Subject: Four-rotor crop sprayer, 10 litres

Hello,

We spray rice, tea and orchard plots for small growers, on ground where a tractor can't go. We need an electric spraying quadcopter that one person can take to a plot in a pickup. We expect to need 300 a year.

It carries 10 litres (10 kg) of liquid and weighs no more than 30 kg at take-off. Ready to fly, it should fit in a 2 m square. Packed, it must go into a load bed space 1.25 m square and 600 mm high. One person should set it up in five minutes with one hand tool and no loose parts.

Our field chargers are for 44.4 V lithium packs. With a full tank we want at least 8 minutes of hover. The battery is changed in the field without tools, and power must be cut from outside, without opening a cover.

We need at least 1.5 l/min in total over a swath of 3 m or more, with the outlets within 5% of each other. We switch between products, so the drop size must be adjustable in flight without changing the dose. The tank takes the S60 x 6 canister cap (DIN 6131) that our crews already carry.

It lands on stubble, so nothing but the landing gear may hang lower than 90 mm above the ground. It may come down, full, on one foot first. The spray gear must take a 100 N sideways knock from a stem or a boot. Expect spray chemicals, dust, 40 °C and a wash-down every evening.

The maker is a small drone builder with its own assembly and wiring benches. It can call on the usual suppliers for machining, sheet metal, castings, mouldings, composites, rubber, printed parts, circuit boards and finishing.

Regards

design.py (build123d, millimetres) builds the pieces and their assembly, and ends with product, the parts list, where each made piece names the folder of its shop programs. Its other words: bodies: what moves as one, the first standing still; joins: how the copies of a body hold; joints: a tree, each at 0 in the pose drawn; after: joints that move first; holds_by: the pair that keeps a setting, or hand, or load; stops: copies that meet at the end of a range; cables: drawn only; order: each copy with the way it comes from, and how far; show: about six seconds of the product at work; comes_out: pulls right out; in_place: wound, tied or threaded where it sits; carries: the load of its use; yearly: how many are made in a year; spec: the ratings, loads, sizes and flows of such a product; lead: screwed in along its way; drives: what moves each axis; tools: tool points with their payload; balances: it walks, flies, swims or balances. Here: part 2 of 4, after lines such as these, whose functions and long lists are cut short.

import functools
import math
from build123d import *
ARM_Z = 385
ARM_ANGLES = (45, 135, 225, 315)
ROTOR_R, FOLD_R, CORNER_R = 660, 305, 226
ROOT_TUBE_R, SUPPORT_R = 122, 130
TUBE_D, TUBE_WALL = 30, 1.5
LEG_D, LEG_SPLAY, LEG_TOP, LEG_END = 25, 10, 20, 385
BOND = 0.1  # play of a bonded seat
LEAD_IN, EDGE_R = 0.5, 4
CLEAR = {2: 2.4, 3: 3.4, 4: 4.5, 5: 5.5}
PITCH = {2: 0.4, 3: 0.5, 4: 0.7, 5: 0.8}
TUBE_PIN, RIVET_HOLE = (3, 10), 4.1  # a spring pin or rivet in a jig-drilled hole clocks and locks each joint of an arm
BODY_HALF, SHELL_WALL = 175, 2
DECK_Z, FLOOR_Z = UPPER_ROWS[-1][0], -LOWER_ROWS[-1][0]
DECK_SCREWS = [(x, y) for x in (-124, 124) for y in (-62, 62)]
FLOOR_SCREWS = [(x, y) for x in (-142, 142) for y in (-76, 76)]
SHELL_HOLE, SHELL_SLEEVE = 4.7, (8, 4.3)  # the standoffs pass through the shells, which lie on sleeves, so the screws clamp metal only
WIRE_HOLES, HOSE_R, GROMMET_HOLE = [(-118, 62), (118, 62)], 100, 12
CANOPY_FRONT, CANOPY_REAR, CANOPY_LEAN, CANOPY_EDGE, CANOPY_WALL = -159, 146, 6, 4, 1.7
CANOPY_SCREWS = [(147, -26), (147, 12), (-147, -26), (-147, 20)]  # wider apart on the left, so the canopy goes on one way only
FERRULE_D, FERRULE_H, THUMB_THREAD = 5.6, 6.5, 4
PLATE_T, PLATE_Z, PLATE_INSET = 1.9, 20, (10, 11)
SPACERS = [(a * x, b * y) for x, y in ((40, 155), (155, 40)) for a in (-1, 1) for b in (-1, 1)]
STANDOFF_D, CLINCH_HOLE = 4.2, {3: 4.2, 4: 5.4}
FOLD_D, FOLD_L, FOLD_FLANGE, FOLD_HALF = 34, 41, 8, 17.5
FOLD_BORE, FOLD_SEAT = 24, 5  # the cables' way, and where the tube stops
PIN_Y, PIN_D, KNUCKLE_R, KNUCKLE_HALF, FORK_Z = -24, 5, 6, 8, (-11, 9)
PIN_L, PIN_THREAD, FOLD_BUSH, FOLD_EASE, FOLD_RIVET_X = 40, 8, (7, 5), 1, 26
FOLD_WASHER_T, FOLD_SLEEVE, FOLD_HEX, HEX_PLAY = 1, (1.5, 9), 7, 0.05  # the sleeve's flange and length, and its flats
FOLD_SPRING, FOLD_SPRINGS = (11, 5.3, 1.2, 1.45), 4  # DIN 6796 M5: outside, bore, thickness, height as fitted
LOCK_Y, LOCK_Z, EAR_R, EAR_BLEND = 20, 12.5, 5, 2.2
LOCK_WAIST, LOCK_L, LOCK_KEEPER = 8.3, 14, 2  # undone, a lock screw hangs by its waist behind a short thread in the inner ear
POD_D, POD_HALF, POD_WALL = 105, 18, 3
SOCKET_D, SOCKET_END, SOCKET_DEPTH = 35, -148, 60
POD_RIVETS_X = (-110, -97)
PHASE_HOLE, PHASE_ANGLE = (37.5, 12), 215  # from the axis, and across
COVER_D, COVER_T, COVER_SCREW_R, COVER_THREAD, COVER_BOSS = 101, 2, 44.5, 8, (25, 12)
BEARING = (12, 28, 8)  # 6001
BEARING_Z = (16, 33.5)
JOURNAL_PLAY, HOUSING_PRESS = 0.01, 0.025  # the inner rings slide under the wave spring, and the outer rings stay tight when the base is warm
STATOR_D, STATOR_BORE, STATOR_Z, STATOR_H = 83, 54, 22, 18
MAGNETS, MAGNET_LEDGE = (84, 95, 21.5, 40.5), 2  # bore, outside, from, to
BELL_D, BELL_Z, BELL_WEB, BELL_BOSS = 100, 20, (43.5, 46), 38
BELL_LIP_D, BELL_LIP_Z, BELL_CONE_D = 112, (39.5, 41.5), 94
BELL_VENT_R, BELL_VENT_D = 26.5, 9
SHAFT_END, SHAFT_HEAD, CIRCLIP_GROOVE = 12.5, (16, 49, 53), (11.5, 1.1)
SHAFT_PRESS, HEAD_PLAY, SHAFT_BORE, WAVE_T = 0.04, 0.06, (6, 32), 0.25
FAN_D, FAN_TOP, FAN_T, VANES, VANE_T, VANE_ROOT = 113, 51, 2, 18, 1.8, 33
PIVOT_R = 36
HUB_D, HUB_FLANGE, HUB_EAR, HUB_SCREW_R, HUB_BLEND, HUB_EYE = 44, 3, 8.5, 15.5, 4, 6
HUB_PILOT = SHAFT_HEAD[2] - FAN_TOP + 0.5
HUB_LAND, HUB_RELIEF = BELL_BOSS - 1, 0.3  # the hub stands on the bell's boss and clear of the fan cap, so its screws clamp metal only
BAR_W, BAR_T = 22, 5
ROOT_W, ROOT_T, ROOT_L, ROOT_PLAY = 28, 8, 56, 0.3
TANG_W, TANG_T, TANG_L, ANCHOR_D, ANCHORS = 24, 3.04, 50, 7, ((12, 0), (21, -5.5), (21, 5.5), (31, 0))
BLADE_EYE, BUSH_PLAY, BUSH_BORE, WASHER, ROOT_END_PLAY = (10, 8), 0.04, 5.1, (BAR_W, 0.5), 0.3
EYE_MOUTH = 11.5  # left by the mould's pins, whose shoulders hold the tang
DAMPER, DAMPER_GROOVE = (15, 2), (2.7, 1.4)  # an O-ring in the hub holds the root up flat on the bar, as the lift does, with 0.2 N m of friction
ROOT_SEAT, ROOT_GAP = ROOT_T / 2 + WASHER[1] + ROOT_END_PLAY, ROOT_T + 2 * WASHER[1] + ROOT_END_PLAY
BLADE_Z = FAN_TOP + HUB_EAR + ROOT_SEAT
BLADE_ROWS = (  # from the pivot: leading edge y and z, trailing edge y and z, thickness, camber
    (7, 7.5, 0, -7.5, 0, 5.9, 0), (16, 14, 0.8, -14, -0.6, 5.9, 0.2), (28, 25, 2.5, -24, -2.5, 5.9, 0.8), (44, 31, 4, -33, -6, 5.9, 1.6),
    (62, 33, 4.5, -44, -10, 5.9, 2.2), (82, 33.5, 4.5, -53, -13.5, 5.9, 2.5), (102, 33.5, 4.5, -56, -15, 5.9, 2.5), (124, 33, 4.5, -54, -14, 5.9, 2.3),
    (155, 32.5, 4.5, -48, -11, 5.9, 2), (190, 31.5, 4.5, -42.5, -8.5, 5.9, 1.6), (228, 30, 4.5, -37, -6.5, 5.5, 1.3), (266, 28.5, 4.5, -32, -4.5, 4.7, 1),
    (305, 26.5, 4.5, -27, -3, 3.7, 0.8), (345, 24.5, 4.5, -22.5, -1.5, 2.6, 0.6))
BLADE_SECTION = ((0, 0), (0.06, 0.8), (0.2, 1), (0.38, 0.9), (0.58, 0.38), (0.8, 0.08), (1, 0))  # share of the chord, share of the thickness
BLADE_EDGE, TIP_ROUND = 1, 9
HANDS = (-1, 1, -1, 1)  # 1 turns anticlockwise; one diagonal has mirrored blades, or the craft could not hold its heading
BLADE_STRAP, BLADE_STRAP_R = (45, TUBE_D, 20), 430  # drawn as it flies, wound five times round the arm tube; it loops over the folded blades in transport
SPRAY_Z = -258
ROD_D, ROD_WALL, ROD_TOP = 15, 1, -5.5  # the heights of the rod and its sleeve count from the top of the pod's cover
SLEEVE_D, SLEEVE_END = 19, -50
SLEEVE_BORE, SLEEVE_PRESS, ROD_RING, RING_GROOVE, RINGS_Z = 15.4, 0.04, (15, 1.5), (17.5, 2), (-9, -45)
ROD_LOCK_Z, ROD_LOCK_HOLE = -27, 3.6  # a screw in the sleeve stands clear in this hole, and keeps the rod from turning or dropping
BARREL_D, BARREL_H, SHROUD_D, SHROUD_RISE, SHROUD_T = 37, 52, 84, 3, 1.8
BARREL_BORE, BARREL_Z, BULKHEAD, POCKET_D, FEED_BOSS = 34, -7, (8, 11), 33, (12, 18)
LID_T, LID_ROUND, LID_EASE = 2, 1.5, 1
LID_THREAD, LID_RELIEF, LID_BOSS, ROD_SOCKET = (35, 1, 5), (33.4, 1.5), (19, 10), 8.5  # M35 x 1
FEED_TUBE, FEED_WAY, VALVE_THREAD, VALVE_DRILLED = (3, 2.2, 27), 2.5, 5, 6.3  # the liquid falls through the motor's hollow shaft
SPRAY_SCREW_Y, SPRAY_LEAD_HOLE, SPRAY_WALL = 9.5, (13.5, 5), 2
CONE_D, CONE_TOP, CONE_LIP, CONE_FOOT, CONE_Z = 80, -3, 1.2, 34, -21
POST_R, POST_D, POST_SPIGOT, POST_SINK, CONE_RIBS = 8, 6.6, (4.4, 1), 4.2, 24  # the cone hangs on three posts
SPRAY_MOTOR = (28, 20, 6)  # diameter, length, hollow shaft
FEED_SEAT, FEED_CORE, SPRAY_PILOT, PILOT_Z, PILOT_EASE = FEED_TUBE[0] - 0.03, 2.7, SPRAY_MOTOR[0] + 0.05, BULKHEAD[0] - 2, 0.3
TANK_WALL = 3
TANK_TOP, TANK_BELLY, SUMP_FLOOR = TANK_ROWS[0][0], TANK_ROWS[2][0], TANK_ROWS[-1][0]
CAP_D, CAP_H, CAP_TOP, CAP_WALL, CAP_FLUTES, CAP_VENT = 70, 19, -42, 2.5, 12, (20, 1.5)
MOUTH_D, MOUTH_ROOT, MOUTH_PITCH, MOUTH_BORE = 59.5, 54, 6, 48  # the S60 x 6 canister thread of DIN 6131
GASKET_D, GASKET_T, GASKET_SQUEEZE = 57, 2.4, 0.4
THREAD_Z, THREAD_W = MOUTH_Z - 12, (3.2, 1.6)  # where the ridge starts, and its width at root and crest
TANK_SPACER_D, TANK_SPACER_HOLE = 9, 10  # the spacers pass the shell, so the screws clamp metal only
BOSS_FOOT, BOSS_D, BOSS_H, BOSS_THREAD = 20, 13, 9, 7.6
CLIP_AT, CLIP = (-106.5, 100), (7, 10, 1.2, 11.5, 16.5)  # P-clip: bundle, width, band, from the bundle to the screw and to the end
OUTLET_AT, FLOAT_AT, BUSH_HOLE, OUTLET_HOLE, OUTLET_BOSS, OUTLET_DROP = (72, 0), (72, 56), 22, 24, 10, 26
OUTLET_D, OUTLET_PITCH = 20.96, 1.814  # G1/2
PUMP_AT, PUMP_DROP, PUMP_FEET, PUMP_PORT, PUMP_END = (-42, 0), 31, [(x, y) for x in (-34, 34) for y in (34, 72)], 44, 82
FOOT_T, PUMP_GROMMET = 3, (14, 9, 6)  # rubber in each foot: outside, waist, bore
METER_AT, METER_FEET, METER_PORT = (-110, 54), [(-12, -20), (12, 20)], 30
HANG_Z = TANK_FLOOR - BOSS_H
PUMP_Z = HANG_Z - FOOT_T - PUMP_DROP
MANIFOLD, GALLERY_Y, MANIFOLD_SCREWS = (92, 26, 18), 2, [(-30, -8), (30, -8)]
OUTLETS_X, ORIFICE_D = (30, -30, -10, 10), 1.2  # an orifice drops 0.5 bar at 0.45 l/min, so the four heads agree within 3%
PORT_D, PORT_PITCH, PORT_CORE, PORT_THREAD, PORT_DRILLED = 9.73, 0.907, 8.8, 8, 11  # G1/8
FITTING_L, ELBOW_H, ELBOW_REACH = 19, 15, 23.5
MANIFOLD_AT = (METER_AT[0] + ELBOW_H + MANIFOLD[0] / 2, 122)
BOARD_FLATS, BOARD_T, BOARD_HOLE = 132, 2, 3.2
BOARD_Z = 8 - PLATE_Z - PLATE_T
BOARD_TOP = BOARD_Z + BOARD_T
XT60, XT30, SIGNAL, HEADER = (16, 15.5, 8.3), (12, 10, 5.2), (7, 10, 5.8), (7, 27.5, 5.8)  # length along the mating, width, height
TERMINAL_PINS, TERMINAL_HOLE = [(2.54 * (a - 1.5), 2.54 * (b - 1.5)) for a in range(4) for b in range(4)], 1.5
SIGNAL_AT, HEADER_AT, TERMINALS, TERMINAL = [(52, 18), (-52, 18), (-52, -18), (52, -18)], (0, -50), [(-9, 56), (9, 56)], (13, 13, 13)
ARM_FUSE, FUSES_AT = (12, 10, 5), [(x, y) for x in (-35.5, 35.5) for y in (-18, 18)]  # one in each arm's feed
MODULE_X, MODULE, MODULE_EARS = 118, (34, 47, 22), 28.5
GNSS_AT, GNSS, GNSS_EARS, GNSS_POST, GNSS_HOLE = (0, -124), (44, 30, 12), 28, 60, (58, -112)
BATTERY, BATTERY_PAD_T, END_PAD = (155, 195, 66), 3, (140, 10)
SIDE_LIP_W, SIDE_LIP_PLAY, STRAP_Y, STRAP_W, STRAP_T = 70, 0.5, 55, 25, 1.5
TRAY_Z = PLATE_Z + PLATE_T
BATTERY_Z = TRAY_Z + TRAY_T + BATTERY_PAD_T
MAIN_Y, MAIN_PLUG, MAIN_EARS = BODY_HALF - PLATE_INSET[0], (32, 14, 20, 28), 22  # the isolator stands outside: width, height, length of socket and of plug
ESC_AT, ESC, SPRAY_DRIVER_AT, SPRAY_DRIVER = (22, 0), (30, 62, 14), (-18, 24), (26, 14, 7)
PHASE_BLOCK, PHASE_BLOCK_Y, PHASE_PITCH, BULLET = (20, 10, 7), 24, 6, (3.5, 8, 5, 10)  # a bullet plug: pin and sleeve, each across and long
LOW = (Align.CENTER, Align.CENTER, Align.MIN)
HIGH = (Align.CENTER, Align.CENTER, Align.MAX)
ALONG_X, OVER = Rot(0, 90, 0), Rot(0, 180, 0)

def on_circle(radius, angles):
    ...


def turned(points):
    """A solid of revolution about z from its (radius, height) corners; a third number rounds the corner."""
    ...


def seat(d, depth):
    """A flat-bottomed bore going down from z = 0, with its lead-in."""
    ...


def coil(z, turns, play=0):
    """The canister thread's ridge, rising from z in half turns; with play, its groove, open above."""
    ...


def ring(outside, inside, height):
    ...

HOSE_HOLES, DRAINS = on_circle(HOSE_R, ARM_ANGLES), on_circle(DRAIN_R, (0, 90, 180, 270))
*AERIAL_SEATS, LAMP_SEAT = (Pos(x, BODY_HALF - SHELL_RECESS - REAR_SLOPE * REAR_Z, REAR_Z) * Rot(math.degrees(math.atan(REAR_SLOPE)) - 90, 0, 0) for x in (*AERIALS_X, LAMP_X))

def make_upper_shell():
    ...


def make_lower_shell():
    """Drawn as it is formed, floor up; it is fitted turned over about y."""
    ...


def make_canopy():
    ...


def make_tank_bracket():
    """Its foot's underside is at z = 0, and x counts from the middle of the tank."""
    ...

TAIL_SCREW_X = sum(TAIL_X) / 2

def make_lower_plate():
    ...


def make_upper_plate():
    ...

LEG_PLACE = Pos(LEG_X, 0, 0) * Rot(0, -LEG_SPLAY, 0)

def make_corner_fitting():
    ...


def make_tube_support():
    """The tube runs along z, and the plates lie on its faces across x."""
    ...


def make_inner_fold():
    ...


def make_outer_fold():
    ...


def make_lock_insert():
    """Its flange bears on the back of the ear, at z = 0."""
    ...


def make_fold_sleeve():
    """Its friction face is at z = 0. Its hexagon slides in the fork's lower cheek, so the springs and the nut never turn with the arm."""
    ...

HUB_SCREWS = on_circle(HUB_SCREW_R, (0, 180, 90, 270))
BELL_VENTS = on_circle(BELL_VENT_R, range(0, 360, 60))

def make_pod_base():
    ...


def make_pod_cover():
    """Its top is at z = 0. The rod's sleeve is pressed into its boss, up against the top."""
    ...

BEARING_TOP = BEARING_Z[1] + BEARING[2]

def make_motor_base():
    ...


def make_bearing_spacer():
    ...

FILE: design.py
def make_motor_shaft():
    (head, under, top), (groove, wide), (bore, deep) = SHAFT_HEAD, CIRCLIP_GROOVE, SHAFT_BORE
    r, press, clip = (BEARING[0] - JOURNAL_PLAY) / 2, (BEARING[0] + SHAFT_PRESS) / 2, BEARING_Z[0] - 1
    with BuildPart() as shaft:
        add(turned([(0, SHAFT_END + deep + 0.3 * bore), (bore / 2, SHAFT_END + deep), (bore / 2, SHAFT_END), (r - LEAD_IN, SHAFT_END), (r, SHAFT_END + LEAD_IN),
                    (r, clip), (groove / 2, clip), (groove / 2, clip + wide), (r, clip + wide), (r, BELL_WEB[0] - 1), (press, BELL_WEB[0]), (press, under),
                    ((head - HEAD_PLAY) / 2, under), ((head - HEAD_PLAY) / 2, top - LEAD_IN), (head / 2 - LEAD_IN, top), (0, top)]))
    return shaft.part


BELL_SHOULDER = [(BELL_LIP_D / 2, BELL_LIP_Z[1]), (BELL_CONE_D / 2, BELL_WEB[1])]


def make_motor_bell():
    magnets, step = (MAGNETS[1] + BOND) / 2, MAGNETS[1] / 2 - MAGNET_LEDGE
    with BuildPart() as bell:
        add(turned([(magnets + LEAD_IN, BELL_Z), (BELL_D / 2, BELL_Z), (BELL_D / 2, BELL_LIP_Z[0]), (BELL_LIP_D / 2, BELL_LIP_Z[0]), *BELL_SHOULDER, (BELL_BOSS / 2, BELL_WEB[1]), (BELL_BOSS / 2, FAN_TOP),
                    (SHAFT_HEAD[0] / 2, FAN_TOP), (SHAFT_HEAD[0] / 2, SHAFT_HEAD[1]), (BEARING[0] / 2, SHAFT_HEAD[1]), (BEARING[0] / 2, BELL_WEB[0]),
                    (step, BELL_WEB[0]), (step, MAGNETS[3]), (magnets, MAGNETS[3]), (magnets, BELL_Z + LEAD_IN)]))
        with BuildSketch(Plane.XY.offset(BELL_WEB[0])):
            with Locations(*BELL_VENTS):
                Circle(BELL_VENT_D / 2)
            with Locations(*HUB_SCREWS):
                Circle(3 / 2)
        extrude(amount=FAN_TOP - BELL_WEB[0], mode=Mode.SUBTRACT)
    return bell.part


def make_fan_cap():
    """A centrifugal fan: its vanes stand on the bell's shoulder and draw air up through the stator."""
    under, eye = FAN_TOP - FAN_T, (BELL_BOSS + BOND) / 2
    with BuildPart() as cap:
        with BuildSketch(Plane.XY.offset(under)):
            with PolarLocations(VANE_ROOT, VANES):
                Rectangle(BELL_LIP_D / 2 - VANE_ROOT, VANE_T, align=(Align.MIN, Align.CENTER))
        extrude(amount=BELL_LIP_Z[1] - under, taper=1)
        add(turned([(0, BELL_Z), (FAN_D / 2, BELL_Z), (FAN_D / 2, BELL_LIP_Z[1] + 0.1), *[(r, z + 0.2) for r, z in BELL_SHOULDER], (0, BELL_WEB[1] + 0.2)]), mode=Mode.SUBTRACT)
        add(turned([(eye, BELL_WEB[1]), (eye + 1.5, BELL_WEB[1]), (eye + 1.7, under, 0.8), (FAN_D / 2, under), (FAN_D / 2 - 0.1, FAN_TOP - 0.6), (FAN_D / 2 - 0.7, FAN_TOP), (eye + 0.06, FAN_TOP)]))
    return cap.part


# ---------------------------------------------------------------- propeller

PEDESTAL = PIVOT_R - ROOT_W / 2 - ROOT_PLAY  # its ends stop the folded blades
PIVOTS = [(-PIVOT_R, 0), (PIVOT_R, 0)]


def bar_outline():
    with BuildSketch() as outline:
        SlotCenterToCenter(2 * PIVOT_R, BAR_W)
    return outline.sketch


def hub_outline():
    with BuildSketch() as outline:
        add(bar_outline())
        Circle(HUB_D / 2)
        fillet(outline.vertices().filter_by(lambda v: abs(v.Y) > 1 and abs(v.X) < HUB_D / 2), HUB_BLEND)
    return outline.sketch


def make_hub():
    with BuildPart() as hub:
        extrude(hub_outline(), amount=HUB_FLANGE)
        extrude(bar_outline(), amount=HUB_EAR)
        Box(2 * PEDESTAL, BAR_W, HUB_EAR + ROOT_GAP, align=LOW)
        add(ring(2 * (PIVOT_R + BAR_W), HUB_LAND, HUB_RELIEF), mode=Mode.SUBTRACT)
        with BuildSketch():
            Circle(HUB_EYE / 2)
            with Locations(*HUB_SCREWS):
                Circle(CLEAR[3] / 2)
            with Locations(*PIVOTS):
                Circle(5 / 2)
        extrude(amount=HUB_EAR + ROOT_GAP, mode=Mode.SUBTRACT)
        with Locations(*[(x, y, HUB_EAR - DAMPER_GROOVE[1]) for x, y in PIVOTS]):
            add(ring(sum(DAMPER) + DAMPER_GROOVE[0], sum(DAMPER) - DAMPER_GROOVE[0], DAMPER_GROOVE[1]), mode=Mode.SUBTRACT)
        with Locations(OVER):
            add(seat(SHAFT_HEAD[0], HUB_PILOT), mode=Mode.SUBTRACT)
    return hub.part


PIVOT_HOLE, PIVOT_SINK = 5.3, 11.2


def make_hub_bar():
    with BuildPart() as bar:
        extrude(bar_outline(), amount=BAR_T)
        with Locations((0, 0, BAR_T)):
            with Locations((0, 0), *HUB_SCREWS[:2]):
                Hole(HUB_EYE / 2)
            with Locations(*PIVOTS):
                CounterSinkHole(PIVOT_HOLE / 2, PIVOT_SINK / 2, counter_sink_angle=90)
    return bar.part


def make_blade_bush():
    return ring(BLADE_EYE[1] - BUSH_PLAY, BUSH_BORE, ROOT_GAP)


def tang_outline(eye=BLADE_EYE[0]):
    with BuildSketch() as outline:
        with Locations(((TANG_L - TANG_W) / 2, 0)):
            SlotOverall(TANG_L, TANG_W)
        Circle(eye / 2, mode=Mode.SUBTRACT)
        with Locations(*ANCHORS):
            Circle(ANCHOR_D / 2, mode=Mode.SUBTRACT)
    return outline.sketch


def make_blade_tang():
    with BuildPart() as tang:
        extrude(tang_outline(), amount=TANG_T / 2, both=True)
    return tang.part


def blade_section(row, hand):
    """One cambered section with blunt edges: its points above and below."""
    s, lead_y, lead_z, trail_y, trail_z, thick, camber = row
    above, below = [], []
    for c, full in BLADE_SECTION:
        mid = lead_z + (trail_z - lead_z) * c + camber * 4 * c * (1 - c)
        half = BLADE_EDGE / 2 + (thick - BLADE_EDGE) / 2 * full
        above.append(Vector(s, hand * (lead_y + (trail_y - lead_y) * c), mid + half))
        below.append(Vector(s, hand * (lead_y + (trail_y - lead_y) * c), mid - half))
    return above, below


def even_spline(points):
    return Edge.make_spline(points, parameters=list(range(len(points))))


def blade_wire(row, hand):
    above, below = blade_section(row, hand)
    return Wire([even_spline(above), Edge.make_line(above[-1], below[-1]), even_spline(below[::-1]), Edge.make_line(below[0], above[0])])


@functools.cache
def blade_body():
    """The blade's outside, with its eye."""
    tip, lead, _, trail = BLADE_ROWS[-1][:4]
    with BuildPart() as blade:
        add(Solid.make_loft([blade_wire(row, 1) for row in BLADE_ROWS]))
        with BuildSketch(Plane.XY.offset(-20)) as plan:
            Polygon((0, -200), (tip - 0.3, trail + 1), (tip - 0.3, lead - 1), (0, 150), align=None)
            fillet(plan.vertices().group_by(Axis.X)[-1], TIP_ROUND)
        extrude(amount=40, mode=Mode.INTERSECT)
        with BuildSketch() as root:
            with Locations((ROOT_L / 2 - ROOT_W / 2, 0)):
                SlotOverall(ROOT_L, ROOT_W)
        extrude(root.sketch, amount=ROOT_T / 2, both=True, taper=1)
        Cylinder(BLADE_EYE[0] / 2, TANG_T, mode=Mode.SUBTRACT)
        with Locations((0, 0, TANG_T / 2), OVER * Pos(0, 0, TANG_T / 2)):
            Cylinder(EYE_MOUTH / 2, ROOT_T, align=LOW, mode=Mode.SUBTRACT)
    return blade.part


@functools.cache
def make_blade_ccw():
    with BuildPart() as blade:
        add(blade_body())
        add(make_blade_tang(), mode=Mode.SUBTRACT)
    return blade.part


def make_blade_cw():
    return mirror(make_blade_ccw(), Plane.XZ)


# ---------------------------------------------------------------- atomizer

ROD_END = SPRAY_Z + BARREL_H - ROD_SOCKET + POD_HALF
BARREL_TOP, BELL_END = BARREL_H - LID_T, BULKHEAD[0] - SPRAY_MOTOR[1]
SPRAY_SCREWS, SPRAY_LEAD_HOLES = on_circle(SPRAY_SCREW_Y, (90, 270)), on_circle(SPRAY_LEAD_HOLE[0], (0, 180))
CONE_POSTS, CONE_FLOOR = on_circle(POST_R, (0, 120, 240)), CONE_Z + SPRAY_WALL


def make_rod_sleeve():
    out, bore, (groove, wide) = (SLEEVE_D + SLEEVE_PRESS) / 2, SLEEVE_BORE / 2, RING_GROOVE
    with BuildPart() as sleeve:
        add(turned([(bore, -COVER_T), (out - LEAD_IN, -COVER_T), (out, -COVER_T - LEAD_IN), (out, SLEEVE_END), (bore + LEAD_IN, SLEEVE_END), (bore, SLEEVE_END + LEAD_IN)]))
        with Locations(*[(0, 0, z) for z in RINGS_Z]):
            Cylinder(groove / 2, wide, mode=Mode.SUBTRACT)
        with Locations(Pos(0, 0, ROD_LOCK_Z) * Rot(-90, 0, 0)):
            Cylinder(3 / 2, SLEEVE_D, align=LOW, mode=Mode.SUBTRACT)
    return sleeve.part


def make_drop_rod():
    r, bore = ROD_D / 2, ROD_D / 2 - ROD_WALL
    with BuildPart() as rod:
        add(turned([(bore, ROD_TOP), (r - LEAD_IN, ROD_TOP), (r, ROD_TOP - 3 * LEAD_IN), (r, ROD_END), (bore, ROD_END)]))
        with Locations(Pos(0, 0, ROD_LOCK_Z) * Rot(-90, 0, 0)):
            Cylinder(ROD_LOCK_HOLE / 2, ROD_D, align=LOW, mode=Mode.SUBTRACT)
    return rod.part


def make_atomizer_lid():
    """Bonded on the rod. The barrel unscrews from it, to get at the valve."""
    (major, _, long), (relief, wide), (boss, high), rod = LID_THREAD, LID_RELIEF, LID_BOSS, (ROD_D + BOND) / 2
    way, floor = ROD_D / 2 - ROD_WALL, BARREL_H - ROD_SOCKET
    with BuildPart() as lid:
        add(turned([(rod + LEAD_IN, BARREL_H), (BARREL_D / 2, BARREL_H, LID_ROUND), (BARREL_D / 2, BARREL_TOP), (relief / 2, BARREL_TOP), (relief / 2, BARREL_TOP - wide), (major / 2, BARREL_TOP - wide),
                    (major / 2, BARREL_TOP - long + LEAD_IN), (major / 2 - LEAD_IN, BARREL_TOP - long), (boss / 2, BARREL_TOP - long), (boss / 2, BARREL_H - high),
                    (way + LID_EASE, BARREL_H - high), (way, BARREL_H - high + LID_EASE), (way, floor), (rod, floor), (rod, BARREL_H - LEAD_IN)]))
    return lid.part


def make_atomizer_barrel():
    """The motor hangs under its bulkhead, which leads the heat out into the rotor's wash. The valve stands on the boss above."""
    out, bore, (major, pitch, long), (under, over), (boss, top) = BARREL_D / 2, BARREL_BORE / 2, LID_THREAD, BULKHEAD, FEED_BOSS
    end, tube, pilot, core = BARREL_TOP - long - pitch, FEED_SEAT / 2, SPRAY_PILOT / 2, (5 - PITCH[5]) / 2
    with BuildPart() as barrel:
        add(turned([(bore, BARREL_Z), (out - LEAD_IN, BARREL_Z), (out, BARREL_Z + LEAD_IN), (out, BARREL_TOP), (major / 2, BARREL_TOP), (major / 2, end), (bore, end), (bore, top),
                    (5 / 2, top), (5 / 2, top - VALVE_THREAD), (core, top - VALVE_THREAD), (core, top - VALVE_DRILLED), (FEED_CORE / 2, top - VALVE_DRILLED),
                    (FEED_CORE / 2, over), (tube, over), (tube, under + PILOT_EASE), (tube + PILOT_EASE, under),
                    (pilot, under), (pilot, PILOT_Z + PILOT_EASE), (pilot + PILOT_EASE, PILOT_Z), (bore, PILOT_Z)]))
        with Locations((0, 0, over)):
            add(ring(POCKET_D, boss, top - over), mode=Mode.SUBTRACT)
        with BuildSketch(Plane.XY.offset(PILOT_Z)):
            for places, d in ((SPRAY_SCREWS, CLEAR[3]), (SPRAY_LEAD_HOLES, SPRAY_LEAD_HOLE[1])):
                with Locations(*places):
                    Circle(d / 2)
        extrude(amount=over - PILOT_Z, mode=Mode.SUBTRACT)
    return barrel.part


def make_atomizer_flange():
    """The fixed shield over the cone. Its hub is bonded over the barrel's end, and its lip closes round the motor."""
    bore, lip, rim, low = (BARREL_D + BOND) / 2, SPRAY_MOTOR[0] / 2 + 1, SHROUD_D / 2, BARREL_Z - SPRAY_WALL
    with BuildPart() as flange:
        add(turned([(lip, low), (bore + 1.7, low, 1.5), (bore + 1.9, SHROUD_RISE - SHROUD_T, 1), (rim, -SHROUD_T), (rim - 0.1, 0), (bore + 0.1, SHROUD_RISE), (bore, BARREL_Z), (lip, BARREL_Z)]))
    return flange.part


def make_atomizer_cone():
    """Liquid falls on its floor, runs out between the posts, climbs between the ribs and leaves the rim as mist."""
    rim, foot, (spigot, rise) = CONE_D / 2, CONE_FOOT / 2, POST_SPIGOT
    inside = lambda r, up: (r, CONE_FLOOR + (CONE_TOP - CONE_FLOOR) * (r - foot + 0.6) / (rim - 1.7 - foot + 0.6) + up)
    with BuildPart() as cone:
        add(turned([(0, CONE_Z), (foot, CONE_Z, 4), (rim, CONE_TOP - CONE_LIP), (rim, CONE_TOP), (rim - 1.7, CONE_TOP), (foot - 0.6, CONE_FLOOR, 2), (0, CONE_FLOOR)]))
        with BuildSketch(Plane.XZ) as rib:
            Polygon(inside(22, -0.6), inside(37, -0.6), inside(36.9, 1.3), inside(22.1, 1.3), align=None)
        blade = extrude(rib.sketch, amount=0.6, both=True, mode=Mode.PRIVATE)
        with PolarLocations(0, CONE_RIBS):
            add(blade)
        with Locations(*CONE_POSTS):
            add(turned([(0, CONE_FLOOR), (POST_D / 2 + 0.1, CONE_FLOOR), (POST_D / 2, BELL_END), ((spigot - BOND) / 2, BELL_END), ((spigot - BOND) / 2, BELL_END + rise), (0, BELL_END + rise)]))
        with Locations(*[(x, y, CONE_Z) for x, y in CONE_POSTS]):
            Cylinder(POST_SINK / 2, SPRAY_WALL, align=LOW, mode=Mode.SUBTRACT)
            Cylinder(CLEAR[2] / 2, BELL_END + rise - CONE_Z, align=LOW, mode=Mode.SUBTRACT)
    return cone.part


# ---------------------------------------------------------------- standard parts

def with_socket(solid, flats, top, depth):
    with BuildPart() as screw:
        add(solid)
        with BuildSketch(Plane.XY.offset(top)):
            RegularPolygon(flats / 2, 6, major_radius=False)
        extrude(amount=-depth, mode=Mode.SUBTRACT)
    return screw.part


def shank(d, length):
    return [(0, -length), (0.38 * d, -length), (d / 2, 0.12 * d - length)]


@functools.cache
def cap_screw(d, length):  # ISO 4762
    head, flats = {2: (3.8, 1.5), 3: (5.5, 2.5), 4: (7, 3), 5: (8.5, 4)}[d]
    return with_socket(turned([*shank(d, length), (d / 2, 0), (head / 2, 0), (head / 2, 0.9 * d), (head / 2 - 0.09 * d, d), (0, d)]), flats, d, 0.55 * d)


@functools.cache
def button_screw(d, length):  # ISO 7380
    head, flats = {3: (5.7, 2), 4: (7.6, 2.5)}[d]
    high = 0.55 * d
    return with_socket(turned([*shank(d, length), (d / 2, 0), (head / 2, 0), (head / 2, 0.15 * high), (0.45 * head, 0.4 * high), (0.22 * head, high), (0, high)]), flats, high, 0.6 * high)


def flanged_screw(length):  # ISO 7380-2, M3
    return with_socket(turned([*shank(3, length), (1.5, 0), (3.45, 0), (3.45, 0.5), (2.6, 0.7), (1.3, 1.65), (0, 1.65)]), 2, 1.65, 1)


def countersunk_screw(length):  # ISO 10642, M5
    return with_socket(turned([*shank(5, length), (2.5, -3.1), (PIVOT_SINK / 2, 0), (0, 0)]), 3, 0, 2)


def make_lock_screw():
    """Its captive spring washer lies on z = 0."""
    return with_socket(turned([*shank(5, LOCK_L), (2.5, -LOCK_WAIST), (1.9, -LOCK_WAIST), (1.9, 0), (5, 0), (5, 1.2), (4.25, 1.2), (4.25, 5.7), (3.8, 6.2), (0, 6.2)]), 4, 6.2, 2.8)


def make_tube_pin():  # ISO 8752
    d, long = TUBE_PIN
    with BuildPart() as pin:
        add(turned([(0.3 * d, 0), (0.4 * d, 0), (d / 2, -0.6), (d / 2, 0.6 - long), (0.4 * d, -long), (0.3 * d, -long)]))
        Box(0.36, d, long, align=(Align.CENTER, Align.MAX, Align.MAX), mode=Mode.SUBTRACT)
    return pin.part


def blind_rivet(socket_d):
    """As it is set through a socket and the wall of its tube; its head lies on z = 0."""
    back = (TUBE_D - socket_d) / 2 - TUBE_WALL
    return turned([(0, 0.5), (1.2, 0.5), (1.2, 1.3), (2.7, 1.1), (4.2, 0.5), (4.2, 0), (2, 0), (2, back - 0.1), (2.9, back - 0.9), (2.9, back - 1.8), (2.1, back - 4), (0, back - 4)])


def hexagon(flats, height, bore):
    with BuildPart() as part:
        with BuildSketch():
            RegularPolygon(flats / 2, 6, major_radius=False)
            if bore:
                Circle(bore / 2, mode=Mode.SUBTRACT)
        extrude(amount=height)
    return part.part


def make_pin_nut():  # ISO 10511, M4
    with BuildPart() as nut:
        add(hexagon(7, 3.2, 4))
        add(ring(6.5, 4, 5))
    return nut.part


@functools.cache
def clinch_nut(d):
    body, high = {3: (6.3, 1.5), 4: (7.9, 2)}[d]
    return turned([(d / 2, -0.9), (CLINCH_HOLE[d] / 2, -0.9), (CLINCH_HOLE[d] / 2, 0), (body / 2, 0), (body / 2, high), (d / 2, high)])


def make_tank_spacer():
    """Its shoulder lies under the plate at z = 0."""
    shank, low = CLINCH_HOLE[4] / 2 + 0.04, FLOOR_Z + PLATE_Z + PLATE_T
    return turned([(2.15, 1.5), (shank, 1.5), (shank, 0), (TANK_SPACER_D / 2, 0), (TANK_SPACER_D / 2, low), (2.15, low)])


def make_post():
    with BuildPart() as post:
        add(hexagon(5.5, GNSS_POST, 0))
        Cylinder(3 / 2, 6, align=HIGH)
        with Locations((0, 0, GNSS_POST)):
            Cylinder(3 / 2, 8, align=HIGH, mode=Mode.SUBTRACT)
    return post.part


def make_ferrule():
    """The canopy's underside is at z = 0. Its lip keeps the thumb screw."""
    shank = FERRULE_D / 2 + 0.03
    return turned([(1.6, 0), (shank, 0), (shank, CANOPY_WALL), (4.5, CANOPY_WALL), (4.5, 3), (3.5, 3), (3.5, FERRULE_H), (1.2, FERRULE_H), (1.2, FERRULE_H - 1), (1.6, FERRULE_H - 1)])


def make_thumb_screw():
    with BuildPart() as screw:
        add(turned([*shank(3, THUMB_THREAD), (1.5, 0), (1.1, 0), (1.1, FERRULE_H), (3.5, FERRULE_H), (3, FERRULE_H + 5), (0, FERRULE_H + 5)]))
        with BuildSketch(Plane.YZ) as wings:
            Polygon((-3, FERRULE_H + 1), (3, FERRULE_H + 1), (9, FERRULE_H + 4), (9, FERRULE_H + 11), (-9, FERRULE_H + 11), (-9, FERRULE_H + 4), align=None)
            fillet(wings.vertices().group_by(Axis.Y)[-1], 3)
        extrude(amount=1.2, both=True)
    return screw.part


def make_fold_pin():
    """The shoulder's end is at z = 0."""
    long, r = PIN_L, PIN_D / 2 - 0.015
    return with_socket(turned([*shank(4, PIN_THREAD), (2, 0), (r, 0), (r, long), (4.5, long), (4.5, long + 3.6), (4.1, long + 4), (0, long + 4)]), 2.5, long + 4, 2)


def make_fold_spring():
    """The stack's top is at z = 0, and its washers lie by turns one way and the other."""
    outside, bore, thick, high = FOLD_SPRING
    section = [(bore / 2, 0), (bore / 2 + 0.5, 0), (outside / 2, thick - high), (outside / 2, -high), (outside / 2 - 0.5, -high), (bore / 2, -thick)]
    with BuildPart() as stack:
        for k in range(FOLD_SPRINGS):
            add(turned([(r, -high * k + (-high - z if k % 2 else z)) for r, z in section]))
    return stack.part


def make_tank_boss():
    """It stands on the tank's wall at z = 0."""
    floor = BOSS_H - BOSS_THREAD
    return turned([(0, 0), (BOSS_FOOT / 2, 0), (BOSS_FOOT / 2, 2), (BOSS_D / 2, 2), (BOSS_D / 2, BOSS_H), (2, BOSS_H), (2, floor), (0, floor)])


def make_outlet_boss():
    """The tank's outside is at z = 0."""
    bore, spigot = OUTLET_D / 2, OUTLET_HOLE / 2
    return turned([(bore, -TANK_WALL), (spigot, -TANK_WALL), (spigot, 0), (19, 0), (19, 3), (14, 3), (14, OUTLET_BOSS), (bore, OUTLET_BOSS)])


def push_grommet(hole_d, bore_d, panel, flange_d, flange_t):
    """The panel reaches from z = 0 down, and the tapered lip is pushed through it."""
    hole, bore, rim = hole_d / 2, bore_d / 2, flange_d / 2
    return turned([(bore, flange_t), (rim - 0.6, flange_t), (rim, flange_t / 2), (rim, 0), (hole, 0), (hole, -panel), (hole + 1, -panel), (hole + 1, -panel - 0.6), (hole - 0.3, -panel - 2),
                   (bore, -panel - 2)])


def make_p_clip():
    """The bundle runs along y above x = 0, and the screw is at +x."""
    bundle, width, band, screw, end = CLIP
    with BuildPart() as clip:
        with BuildSketch(Plane.XZ):
            Rectangle(end, 2 * band, align=Align.MIN)
            with Locations((0, bundle / 2 + band)):
                Circle(bundle / 2 + band)
                Circle(bundle / 2, mode=Mode.SUBTRACT)
        extrude(amount=width / 2, both=True)
        fillet(clip.edges().filter_by(Axis.Z).group_by(Axis.X)[-1], EDGE_R)
        with Locations((screw, 0, 0)):
            Cylinder(4.4 / 2, 2 * band, align=LOW, mode=Mode.SUBTRACT)
    return clip.part


def make_foot_plug():
    """The leg's end is at z = 0, and the leg runs down from it."""
    bore = LEG_D / 2 - TUBE_WALL
    with BuildPart() as plug:
        add(turned([(0, 0), (bore - 2.8, 0), (bore - 2.8, -13), (bore - 1, -13), (bore, -11), (bore, 0), (LEG_D / 2, 0), (LEG_D / 2, 4), (0, 4)]))
        fillet(plug.edges().group_by(Axis.Z)[-1], 1.6)
    return plug.part


def make_bearing_inner():
    bore, wide = BEARING[0] / 2, BEARING[2]
    return turned([(bore, 0), (8.55, 0), (8.55, wide / 2 - 1.2), (7.95, wide / 2), (8.55, wide / 2 + 1.2), (8.55, wide), (bore, wide)])


def make_bearing_outer():
    """With its seals and the row of balls, which runs in the inner ring's raceway."""
    r, wide = BEARING[1] / 2, BEARING[2]
    return turned([(8.65, 0.3), (11.8, 0.3), (11.8, 0), (r, 0), (r, wide), (11.8, wide), (11.8, wide - 0.3), (8.65, wide - 0.3), (8.65, wide / 2 + 1.3), (8, wide / 2), (8.65, wide / 2 - 1.3)])


def make_wave_spring():
    wave = (BELL_WEB[0] - BEARING_TOP - WAVE_T) / 2
    rims = [Edge.make_spline([(x, y, wave + wave * math.cos(math.radians(30 * k))) for k, (x, y) in enumerate(on_circle(r, range(0, 360, 10)))], periodic=True) for r in (BEARING[0] / 2 + 0.1, 8.5)]
    with BuildPart() as spring:
        extrude(Face.make_surface_from_curves(*rims), amount=WAVE_T, dir=(0, 0, 1))
    return spring.part


def make_circlip():  # DIN 471, 12 x 1
    inner = CIRCLIP_GROOVE[0] / 2
    with BuildPart() as clip:
        with BuildSketch():
            with Locations((0, 0.36)):
                Circle(inner + 1.44)
            with Locations((-3.35, -0.6 * inner), (3.35, -0.6 * inner)):
                Rectangle(3.4, inner + 3.3, align=(Align.CENTER, Align.MAX))
            Circle(inner + 3.3, mode=Mode.INTERSECT)
            Circle(inner, mode=Mode.SUBTRACT)
            Rectangle(3.3, 2 * inner, align=(Align.CENTER, Align.MAX), mode=Mode.SUBTRACT)
            with Locations((-3.35, -6.5), (3.35, -6.5)):
                Circle(0.85, mode=Mode.SUBTRACT)
        extrude(amount=1)
    return clip.part


# ---------------------------------------------------------------- bought units

COIL_RISE = 2.5


def make_stator():
    """24 wound teeth."""
    with BuildPart() as stator:
        with BuildSketch(Plane.XY.offset(STATOR_Z)):
            Circle(STATOR_BORE / 2 + 3)
            with PolarLocations(STATOR_D / 2 - 0.7, 24):
                Rectangle(1.4, 8.6)
            Circle(STATOR_D / 2, mode=Mode.INTERSECT)
            Circle(STATOR_BORE / 2, mode=Mode.SUBTRACT)
        extrude(amount=STATOR_H)
        with Locations((0, 0, STATOR_Z - COIL_RISE)):
            with PolarLocations(STATOR_BORE / 2 + 2.6, 24):
                Box((STATOR_D - STATOR_BORE) / 2 - 3.6, 7, STATOR_H + 2 * COIL_RISE, align=(Align.MIN, Align.CENTER, Align.MIN))
    return stator.part


def make_magnet_ring():
    """28 magnets in a steel ring."""
    bore, outside, low, high = MAGNETS
    with BuildPart() as rotor:
        with BuildSketch(Plane.XY.offset(low)):
            Circle(outside / 2)
            Circle(bore / 2, mode=Mode.SUBTRACT)
            with PolarLocations(bore / 2, 28):
                Rectangle(6, 1.6, mode=Mode.SUBTRACT)
        extrude(amount=high - low)
    return rotor.part


def make_spray_motor():
    """Its foot, bearing tube and stator, hanging from z = 0."""
    d, long, shaft = SPRAY_MOTOR
    with BuildPart() as stator:
        add(turned([(shaft / 2 + 0.05, 0), (d / 2, 0), (d / 2, -4), (5, -4), (5, -5), (11, -5), (11, -13), (shaft / 2 + 0.05, -13)]))
        with Locations(*SPRAY_SCREWS):
            Cylinder(3 / 2, 4, align=HIGH, mode=Mode.SUBTRACT)
    return stator.part


def make_spray_rotor():
    """Its bell and hollow shaft."""
    d, long, shaft = SPRAY_MOTOR
    way = FEED_TUBE[0] / 2 + 0.4
    with BuildPart() as rotor:
        add(turned([(way, -1), (shaft / 2, -1), (shaft / 2, -13.5), (11.3, -13.5), (11.3, -4.5), (d / 2, -4.5), (d / 2, -long), (way, -long)]))
        with Locations(*[(x, y, -long) for x, y in CONE_POSTS]):
            Cylinder(POST_SPIGOT[0] / 2, POST_SPIGOT[1] + 0.3, align=LOW, mode=Mode.SUBTRACT)
            Cylinder(2 / 2, 6.5, align=LOW, mode=Mode.SUBTRACT)
    return rotor.part


def case(size, radius=3, ears=(), ear_w=12):
    """A potted or boxed module standing on z = 0, with ears for M3 screws."""
    with BuildPart() as module:
        with BuildSketch():
            RectangleRounded(*size[:2], radius)
        extrude(amount=size[2])
        if ears:
            with BuildSketch():
                SlotCenterPoint((0, 0), ears[0], ear_w)
                with Locations(*ears):
                    Circle(CLEAR[3] / 2, mode=Mode.SUBTRACT)
            extrude(amount=2)
    return module.part

PHASE_MOUTHS = [Pos(k * PHASE_PITCH, PHASE_BLOCK_Y - PHASE_BLOCK[1] / 2, ESC[2] + PHASE_BLOCK[2] / 2) * Rot(90, 0, 0) for k in (-1, 0, 1)]


def make_speed_controller():
    """The three sockets for the motor look along -y."""
    with BuildPart() as controller:
        add(case(ESC))
        with Locations((0, PHASE_BLOCK_Y, ESC[2])):
            Box(*PHASE_BLOCK, align=LOW)
        with Locations(*PHASE_MOUTHS):
            Cylinder(BULLET[0] / 2, BULLET[1], align=HIGH, mode=Mode.SUBTRACT)
    return controller.part


def make_bullet():
    pin, into, sleeve, long = BULLET
    return turned([(0, 0.5 - into), (pin / 2 - 0.4, 0.5 - into), (pin / 2 + 0.02, 1 - into), (pin / 2 + 0.02, 0), (sleeve / 2, 0), (sleeve / 2, long), (0, long)])


def keyed(width, height):
    """A plug's section, which fits one way round."""
    w, h, cut = width / 2, height / 2, height / 3
    with BuildSketch() as section:
        Polygon((-w, -h), (w - cut, -h), (w, cut - h), (w, h - cut), (w - cut, h), (-w, h), align=None)
    return section.sketch


def socket(size):
    """Its mouth is at z = 0 and looks up."""
    long, wide, high = size
    with BuildPart() as part:
        Box(wide, high, long, align=HIGH)
        extrude(keyed(wide - 1.6, high - 1.6), amount=-long / 2, mode=Mode.SUBTRACT)
    return part.part


def plug(size):
    long, wide, high = size
    with BuildPart() as part:
        Box(wide, high, long * 0.6, align=LOW)
        extrude(keyed(wide - 1.56, high - 1.56), amount=-long / 2)
    return part.part


MAIN_NOSE = 11


def make_main_socket():
    """It hangs from the plate at z = 0, and its mouth at y = 0 looks to the rear."""
    wide, high, long, _ = MAIN_PLUG
    mouth = Plane.XZ.shift_origin((0, 0, -high / 2))
    with BuildPart() as part:
        with BuildSketch(mouth):
            RectangleRounded(wide, high, 3.6)
        extrude(amount=long)
        with BuildSketch():
            with Locations((0, -long / 2)):
                SlotCenterToCenter(2 * MAIN_EARS, 10)
                with Locations((-MAIN_EARS, 0), (MAIN_EARS, 0)):
                    Circle(3 / 2, mode=Mode.SUBTRACT)
        extrude(amount=-6)
        extrude(mouth * keyed(wide - 4, high - 4), amount=MAIN_NOSE, mode=Mode.SUBTRACT)
    return part.part


def make_main_plug():
    wide, high, _, long = MAIN_PLUG
    mouth = Plane.XZ.shift_origin((0, 0, -high / 2))
    with BuildPart() as part:
        with BuildSketch(mouth):
            RectangleRounded(wide, high, 3.6)
        extrude(amount=-long)
        extrude(mouth * keyed(wide - 3.96, high - 3.96), amount=MAIN_NOSE)
    return part.part


SMA_D, SMA_PITCH, SMA_L, LAMP_D, LAMP_PITCH, LAMP_L = 6.35, 0.706, 9, 12, 0.75, 20
SEAL_T, SEAL_FITTED = 1, 0.85  # the rubber washers under aerials and lamp


def make_aerial():
    """Its SMA foot passes through the wall under z = 0, and its whip hangs toward -y."""
    with BuildPart() as aerial:
        add(turned([(0, -SMA_L), (SMA_D / 2, -SMA_L), (SMA_D / 2, 0), (4.5, 0), (4.5, 21, 2), (0, 21)]))
        with Locations(Pos(0, 0, 16) * Rot(90, 0, 0)):
            add(turned([(0, 0), (4, 0), (3, 80, 2), (0, 80)]))
    return aerial.part


def make_status_lamp():
    return turned([(0, -LAMP_L), (LAMP_D / 2, -LAMP_L), (LAMP_D / 2, 0), (7.5, 0), (7.5, 2), (5, 2), (5, 7, 3), (0, 7)])


def make_terminal():
    with BuildPart() as block:
        Box(*TERMINAL, align=LOW)
        with Locations(*TERMINAL_PINS):
            Cylinder(TERMINAL_HOLE / 2 - 0.1, BOARD_T + 1, align=HIGH)
        with Locations(Pos(0, -TERMINAL[1] / 2, TERMINAL[2] / 2) * Rot(90, 0, 0)):
            Cylinder(3.3, 10, align=HIGH, mode=Mode.SUBTRACT)
    return with_socket(block.part, 3, TERMINAL[2], 2)


def make_battery():
    with BuildPart() as pack:
        Box(*BATTERY, align=LOW)
        fillet(pack.edges().filter_by(Axis.Y), 4)
    return pack.part


def make_strap():
    """A loop round the battery and its tray; the tray's underside is at z = 0."""
    high = BATTERY_Z + BATTERY[2] - TRAY_Z
    with BuildPart() as strap:
        with BuildSketch(Plane.XZ):
            for grow, mode in ((STRAP_T, Mode.ADD), (0, Mode.SUBTRACT)):
                with BuildSketch(mode=mode) as loop:
                    with Locations((0, high / 2)):
                        Rectangle(BATTERY[0] + 2 * grow, high + 2 * grow)
                    fillet(loop.vertices().group_by(Axis.Y)[-1], 4 + grow)
                    fillet(loop.vertices().group_by(Axis.Y)[0], 0.5 + grow)
        extrude(amount=STRAP_W / 2, both=True)
    return strap.part


def make_filler_cap():
    """Its top is at z = 0."""
    bore, seat_z = MOUTH_ROOT / 2 + 0.3, -CAP_WALL - GASKET_T
    with BuildPart() as cap:
        add(turned([(0, 0), (CAP_D / 2 - 2.5, 0), (CAP_D / 2 - 0.5, -1.5), (CAP_D / 2, -CAP_H), (bore, -CAP_H), (bore, seat_z), (GASKET_D / 2, seat_z), (GASKET_D / 2, -CAP_WALL), (0, -CAP_WALL)]))
        for half_turn in coil(THREAD_Z - CAP_TOP - MOUTH_PITCH, 2.5, 0.3):
            add(half_turn, mode=Mode.SUBTRACT)
        with PolarLocations(CAP_D / 2 + 3, CAP_FLUTES, 15):
            Cone(5, 5.5, CAP_H - 3, align=HIGH, mode=Mode.SUBTRACT)
        with Locations((CAP_VENT[0], 0, 0)):
            Cylinder(CAP_VENT[1] / 2, CAP_WALL, align=HIGH, mode=Mode.SUBTRACT)
            Cone(2.5, 3.5, 0.8, align=HIGH, mode=Mode.SUBTRACT)
    return cap.part


def push_in(d, thread, flats, way):
    """A straight push-in fitting for a 6 mm hose, seated on z = 0; way is its narrowest bore."""
    with BuildPart() as fitting:
        add(turned([(way / 2, -thread), (d / 2, -thread), (d / 2, 0), (5.9, 0), (5.9, FITTING_L - 2.5), (5, FITTING_L - 2.5), (5, FITTING_L), (3.1, FITTING_L), (3.1, FITTING_L - 14),
                    (2, FITTING_L - 14), (2, 1), (way / 2, 1)]))
        add(hexagon(flats, 4, 6))
    return fitting.part


def elbow(d, height, reach, hose):
    """The plastic body of a push-in elbow: up from z = 0, then out along +x."""
    with BuildPart() as body:
        Cylinder(d / 2 - 0.5, height + d / 2 - 1, align=LOW)
        with Locations(Pos(0, 0, height) * ALONG_X):
            Cylinder(d / 2 - 1.2, reach, align=LOW)
            Cylinder(hose / 2 - 1.2, reach, align=LOW, mode=Mode.SUBTRACT)
            with Locations((0, 0, reach)):
                Cylinder(hose / 2 + 0.1, 14, align=HIGH, mode=Mode.SUBTRACT)
        Cylinder(hose / 2 - 0.8, height + hose / 2, align=LOW, mode=Mode.SUBTRACT)
    return body.part


def make_inlet_elbow():
    with BuildPart() as fitting:
        add(ring(PORT_D, 5.6, 6).moved(Pos(0, 0, -6)))
        add(hexagon(13, 5, 5.6))
        add(elbow(15, ELBOW_H - 5, ELBOW_REACH, 8).moved(Pos(0, 0, 5)))
    return fitting.part


OUTLET_REACH = 30


def make_tank_outlet():
    """It seats on its boss at z = 0."""
    with BuildPart() as outlet:
        add(turned([(5.2, 0), (OUTLET_D / 2, 0), (OUTLET_D / 2, -9), (9, -9), (9, -36), (0, -36), (0, -34.5), (7.5, -34.5), (7.5, -4), (5.2, -4)]))
        with Locations((0, 0, -OUTLET_BOSS - TANK_WALL)):
            with PolarLocations(8, 8):
                Box(4, 2, 19, align=HIGH, mode=Mode.SUBTRACT)
        add(hexagon(27, 4, 10.4))
        add(elbow(21, OUTLET_DROP - OUTLET_BOSS - 4, OUTLET_REACH, 12).moved(Pos(0, 0, 4)))
    return outlet.part


def make_float_switch():
    low = SUMP_FLOOR - TANK_TOP + 12
    return turned([(0, 8), (9, 8), (9, 3), (15, 3), (15, 0), (BUSH_HOLE / 2, 0), (BUSH_HOLE / 2, -5), (4, -5), (4, low + 22), (9.5, low + 22), (9.5, low + 3), (5, low + 3), (5, low), (0, low)])


def make_pump():
    """It hangs from its feet at z = 0: the head and its two ports at y = 0, the motor behind."""
    axis = Pos(0, 0, -PUMP_DROP)
    with BuildPart() as pump:
        with BuildSketch(Plane.XZ):
            with Locations((0, -PUMP_DROP)):
                RectangleRounded(56, 56, 12)
        extrude(amount=20, both=True)
        with Locations(axis * Rot(-90, 0, 0)):
            Cylinder(22, PUMP_END, align=LOW)
        with Locations(axis * ALONG_X):
            Cylinder(9, 2 * PUMP_PORT)
        with Locations((0, (PUMP_FEET[0][1] + PUMP_FEET[1][1]) / 2, 0)):
            Box(84, 54, FOOT_T, align=HIGH)
            Box(24, 44, PUMP_DROP - 15, align=HIGH)
        with Locations(*PUMP_FEET):
            Cylinder(PUMP_GROMMET[1] / 2, FOOT_T, align=HIGH, mode=Mode.SUBTRACT)
        for way, hose in ((1, 12), (-1, 8)):
            with Locations(axis * Rot(0, way * 90, 0) * Pos(0, 0, PUMP_PORT)):
                Cylinder(hose / 2 + 0.1, 14, align=HIGH, mode=Mode.SUBTRACT)
        with Locations(axis * Rot(-90, 0, 0)):
            add(pump_rotor(0.1), mode=Mode.SUBTRACT)
            with Locations((0, 0, PUMP_END)):
                Cylinder(1.5, 6, align=HIGH, mode=Mode.SUBTRACT)
    return pump.part


def make_pump_foot():
    """Its top is at z = 0."""
    outside, waist, bore = (d / 2 for d in PUMP_GROMMET)
    return turned([(bore, 0), (outside, 0), (outside, -FOOT_T), (waist, -FOOT_T), (waist, -2 * FOOT_T), (outside, -2 * FOOT_T), (outside, -3 * FOOT_T), (bore, -3 * FOOT_T)])


def make_foot_sleeve():
    """The screw clamps it, and its flange keeps the pump if the rubber tears."""
    outside, _, bore = (d / 2 for d in PUMP_GROMMET)
    return turned([(2.15, 0), (bore, 0), (bore, -3 * FOOT_T), (outside - 1, -3 * FOOT_T), (outside - 1, -3 * FOOT_T - 1), (2.15, -3 * FOOT_T - 1)])


def pump_rotor(play=0):
    """The magnet rotor and the wobble plate that works the diaphragms."""
    return turned([(0, 10 - play), (14 + play, 10 - play), (14 + play, 16 + play), (2.5 + play, 16 + play), (2.5 + play, 32 - play), (10 + play, 32 - play), (10 + play, 68 + play),
                   (2.5 + play, 68 + play), (2.5 + play, 78 + play), (0, 78 + play)])


def make_flow_meter():
    with BuildPart() as meter:
        with BuildSketch():
            RectangleRounded(36, 52, 5)
            with Locations(*METER_FEET):
                Circle(CLEAR[4] / 2, mode=Mode.SUBTRACT)
        extrude(amount=-FOOT_T)
        Cylinder(14, HANG_Z - PUMP_Z + 9, align=HIGH)
        with Locations(Pos(0, 0, PUMP_Z - HANG_Z) * Rot(90, 0, 0)):
            Cylinder(5.5, 2 * METER_PORT)
            Cylinder(4.1, 2 * METER_PORT, mode=Mode.SUBTRACT)
    return meter.part


# ---------------------------------------------------------------- places

BODY = Pos(0, 0, ARM_Z)
ARMS = [BODY * Rot(0, 0, angle) for angle in ARM_ANGLES]
CORNERS, FOLDS, PODS = ([arm * Pos(r, 0, 0) for arm in ARMS] for r in (CORNER_R, FOLD_R, ROTOR_R))
HUBS = [pod * Pos(0, 0, FAN_TOP) * Rot(0, 0, 90) for pod in PODS]
BLADES = [hub * Rot(0, 0, turn) * Pos(PIVOT_R, 0, BLADE_Z - FAN_TOP) for hub in HUBS for turn in (0, 180)]
BLADE_HANDS = [hand for hand in HANDS for _ in PIVOTS]
SPRAYS = [pod * Pos(0, 0, SPRAY_Z) for pod in PODS]
LEGS = [corner * LEG_PLACE * OVER for corner in CORNERS]
LOCKS = [fold * Pos(-FOLD_FLANGE, LOCK_Y, z) * Rot(0, -90, 0) for fold in FOLDS for z in (LOCK_Z, -LOCK_Z)]
UNDER, ABOVE = -PLATE_Z - PLATE_T, PLATE_Z + PLATE_T
SLEEVE_Z = -KNUCKLE_HALF - FOLD_WASHER_T
SPRING_Z = SLEEVE_Z - FOLD_SLEEVE[1]
PINS_R = (SUPPORT_R, CORNER_R + TAIL_SCREW_X)
COVERS = [pod * Pos(0, 0, -POD_HALF) for pod in PODS]
BRACKET_Z = TANK_TOP + BOSS_H
PUMP = BODY * Pos(*PUMP_AT, HANG_Z - FOOT_T)
BLOCK = BODY * Pos(*MANIFOLD_AT, HANG_Z - MANIFOLD[2] / 2)
INLET = BLOCK * Pos(-MANIFOLD[0] / 2, GALLERY_Y, 0) * Rot(0, -90, 0) * Rot(0, 0, -135)
OUTLETS = [BLOCK * Pos(x, MANIFOLD[1] / 2, 0) * Rot(-90, 0, 0) for x in OUTLETS_X]
MAIN = BODY * Pos(0, MAIN_Y, PLATE_Z)
*AERIALS, LAMP = (BODY * OVER * seat * Pos(0, 0, SEAL_FITTED) for seat in (*AERIAL_SEATS, LAMP_SEAT))
POWER_MOUTHS = [arm * Pos(BOARD_FLATS / 2, 0, BOARD_TOP + XT60[2] / 2) * ALONG_X * Rot(0, 0, 90) for arm in ARMS]
MODULE_MOUTHS = [BODY * Rot(0, 0, angle) * Pos(BOARD_FLATS / 2, 0, BOARD_TOP + XT30[2] / 2) * ALONG_X * Rot(0, 0, 90) for angle in (0, 180)]
SIGNAL_TOP = BOARD_TOP + SIGNAL[0]
PHASE_PLUGS = [[pod * Pos(*ESC_AT, -POD_HALF) * mouth for mouth in PHASE_MOUTHS] for pod in PODS]
CLIP_PLACE = BODY * Pos(CLIP_AT[0] - CLIP[3], CLIP_AT[1], BRACKET_Z)
ARM_TUBE_R = (FOLD_R + FOLD_SEAT, ROTOR_R + SOCKET_END + SOCKET_DEPTH)


def at(points, z, turn=Rot(), on=(BODY,)):
    """Places at one height, on each of several carriers."""
    return [base * Pos(x, y, z) * turn for base in on for x, y in points]


def both_plates(points):
    return at(points, UNDER, OVER) + at(points, ABOVE)


def carbon_tube(d, ends, pins=(), rivets=()):
    """Along z, from one end to the other: holes for pins toward +y, and for rivets toward +x."""
    with BuildPart() as tube:
        with Locations((0, 0, ends[0])):
            add(ring(d, d - 2 * TUBE_WALL, ends[1] - ends[0]))
        for places, turn, hole in ((pins, Rot(-90, 0, 0), TUBE_PIN[0]), (rivets, ALONG_X, RIVET_HOLE)):
            for z in places:
                with Locations(Pos(0, 0, z) * turn):
                    Cylinder(hole / 2, d, align=LOW, mode=Mode.SUBTRACT)
    return tube.part


CENTRE = [(0, 0)]

if __name__ == "__main__":
    root_tube = carbon_tube(TUBE_D, (ROOT_TUBE_R, FOLD_R - FOLD_SEAT), PINS_R, [FOLD_R - FOLD_RIVET_X])
    arm_tube = carbon_tube(TUBE_D, ARM_TUBE_R, rivets=[FOLD_R + FOLD_RIVET_X, *[ROTOR_R + x for x in POD_RIVETS_X]])
    leg, foot_plug, tube_pin, fold_rivet, pod_rivet = carbon_tube(LEG_D, (LEG_TOP, LEG_END)), make_foot_plug(), make_tube_pin(), blind_rivet(FOLD_D), blind_rivet(SOCKET_D)
    corner_fitting, tube_support, inner_fold, outer_fold = make_corner_fitting(), make_tube_support(), make_inner_fold(), make_outer_fold()
    fold_pin, fold_bush, fold_washer = make_fold_pin(), ring(FOLD_BUSH[0], PIN_D, FOLD_BUSH[1]), ring(2 * KNUCKLE_R, PIN_D + 0.2, FOLD_WASHER_T)
    fold_sleeve, fold_spring, pin_nut, lock_screw, lock_insert = make_fold_sleeve(), make_fold_spring(), make_pin_nut(), make_lock_screw(), make_lock_insert()
    spacer, board_standoff = hexagon(5.5, 2 * PLATE_Z, 3), ring(STANDOFF_D, 3, BOARD_Z - UNDER)
    floor_standoff, floor_sleeve = ring(STANDOFF_D, 3, -FLOOR_Z - PLATE_Z), ring(*SHELL_SLEEVE, UNDER - FLOOR_Z - SHELL_WALL)
    deck_standoff, deck_sleeve = ring(STANDOFF_D, 3, DECK_Z - PLATE_Z), ring(*SHELL_SLEEVE, DECK_Z - SHELL_WALL - ABOVE)
    shell_screw, ferrule, thumb_screw, grommet = flanged_screw(8), make_ferrule(), make_thumb_screw(), push_grommet(GROMMET_HOLE, 8, SHELL_WALL, 16, 2)
    tank_spacer, tank_bracket, tank_boss, pump_foot, foot_sleeve = make_tank_spacer(), make_tank_bracket(), make_tank_boss(), make_pump_foot(), make_foot_sleeve()
    check_valve, orifice_fitting = push_in(5, 4, 12, FEED_WAY), push_in(PORT_D, 6, 13, ORIFICE_D)
    post, strap, terminal, aerial, aerial_nut, aerial_seal = make_post(), make_strap(), make_terminal(), make_aerial(), hexagon(8, 2, SMA_D), ring(9, SMA_D, SEAL_T)
    power_socket, module_socket, signal_socket = socket(XT60), socket(XT30), socket(SIGNAL)
    power_plug, module_plug, signal_plug = plug(XT60), plug(XT30), plug(SIGNAL)
    module, end_pad = case(MODULE, ears=[(0, -MODULE_EARS), (0, MODULE_EARS)]), case((*END_PAD, BATTERY_PAD_T))
    pod_base, pod_cover, speed_controller, spray_driver = make_pod_base(), make_pod_cover(), make_speed_controller(), case(SPRAY_DRIVER)
    bullet, phase_grommet, rod_bush = make_bullet(), push_grommet(PHASE_HOLE[1], 9, POD_WALL, 15, 1.2), push_grommet(GROMMET_HOLE, 10, COVER_T, 15, 1.2)
    motor_base, stator, bearing_spacer, outer_ring, inner_ring = make_motor_base(), make_stator(), make_bearing_spacer(), make_bearing_outer(), make_bearing_inner()
    motor_shaft, motor_bell, magnet_ring, fan_cap, circlip = make_motor_shaft(), make_motor_bell(), make_magnet_ring(), make_fan_cap(), make_circlip()
    wave_spring, blade_strap, arm_fuse = make_wave_spring(), ring(*BLADE_STRAP), case(ARM_FUSE, 1)
    hub, hub_bar, blade_bush, blade_ccw, blade_cw = make_hub(), make_hub_bar(), make_blade_bush(), make_blade_ccw(), make_blade_cw()
    blade_tang, blade_eye, blade_washer = make_blade_tang(), ring(*BLADE_EYE, ROOT_T), ring(WASHER[0], BLADE_EYE[1] + 0.1, WASHER[1])
    damper, rod_ring, pivot_screw = Torus(sum(DAMPER) / 2, DAMPER[1] / 2), Torus(sum(ROD_RING) / 2, ROD_RING[1] / 2), countersunk_screw(22)
    rod_sleeve, drop_rod, lid, barrel, flange, cone = make_rod_sleeve(), make_drop_rod(), make_atomizer_lid(), make_atomizer_barrel(), make_atomizer_flange(), make_atomizer_cone()
    spray_motor, spray_rotor, feed_tube = make_spray_motor(), make_spray_rotor(), ring(*FEED_TUBE)

    assembly = Compound(children=[
        BODY * Pos(0, 0, UNDER) * make_lower_plate(),  # Lower plate-1
        BODY * Pos(0, 0, PLATE_Z) * make_upper_plate(),  # Upper plate-1
        BODY * make_upper_shell(),  # Upper shell-1
        BODY * OVER * make_lower_shell(),  # Lower shell-1
        BODY * make_canopy(),  # Canopy-1
        *[place * spacer for place in at(SPACERS, -PLATE_Z)],  # Spacer
        *[place * button_screw(3, 8) for place in both_plates(SPACERS)],  # Spacer screw
        *[place * floor_standoff for place in at(FLOOR_SCREWS, -PLATE_Z, OVER)],  # Floor standoff
        *[place * floor_sleeve for place in at(FLOOR_SCREWS, UNDER, OVER)],  # Floor sleeve
        *[place * shell_screw for place in at(FLOOR_SCREWS, FLOOR_Z, OVER)],  # Floor screw
        *[place * deck_standoff for place in at(DECK_SCREWS + CANOPY_SCREWS, PLATE_Z)],  # Deck standoff
        *[place * deck_sleeve for place in at(DECK_SCREWS + CANOPY_SCREWS, ABOVE)],  # Deck sleeve
        *[place * shell_screw for place in at(DECK_SCREWS, DECK_Z)],  # Deck screw
        *[place * ferrule for place in at(CANOPY_SCREWS, DECK_Z)],  # Screw ferrule
        *[place * thumb_screw for place in at(CANOPY_SCREWS, DECK_Z)],  # Thumb screw
        *[place * grommet for place in at(HOSE_HOLES + WIRE_HOLES, FLOOR_Z + SHELL_WALL)],  # Floor grommet
        BODY * Pos(*GNSS_HOLE, ABOVE) * grommet,  # Plate grommet-1

        *[place * corner_fitting for place in CORNERS],  # Corner fitting
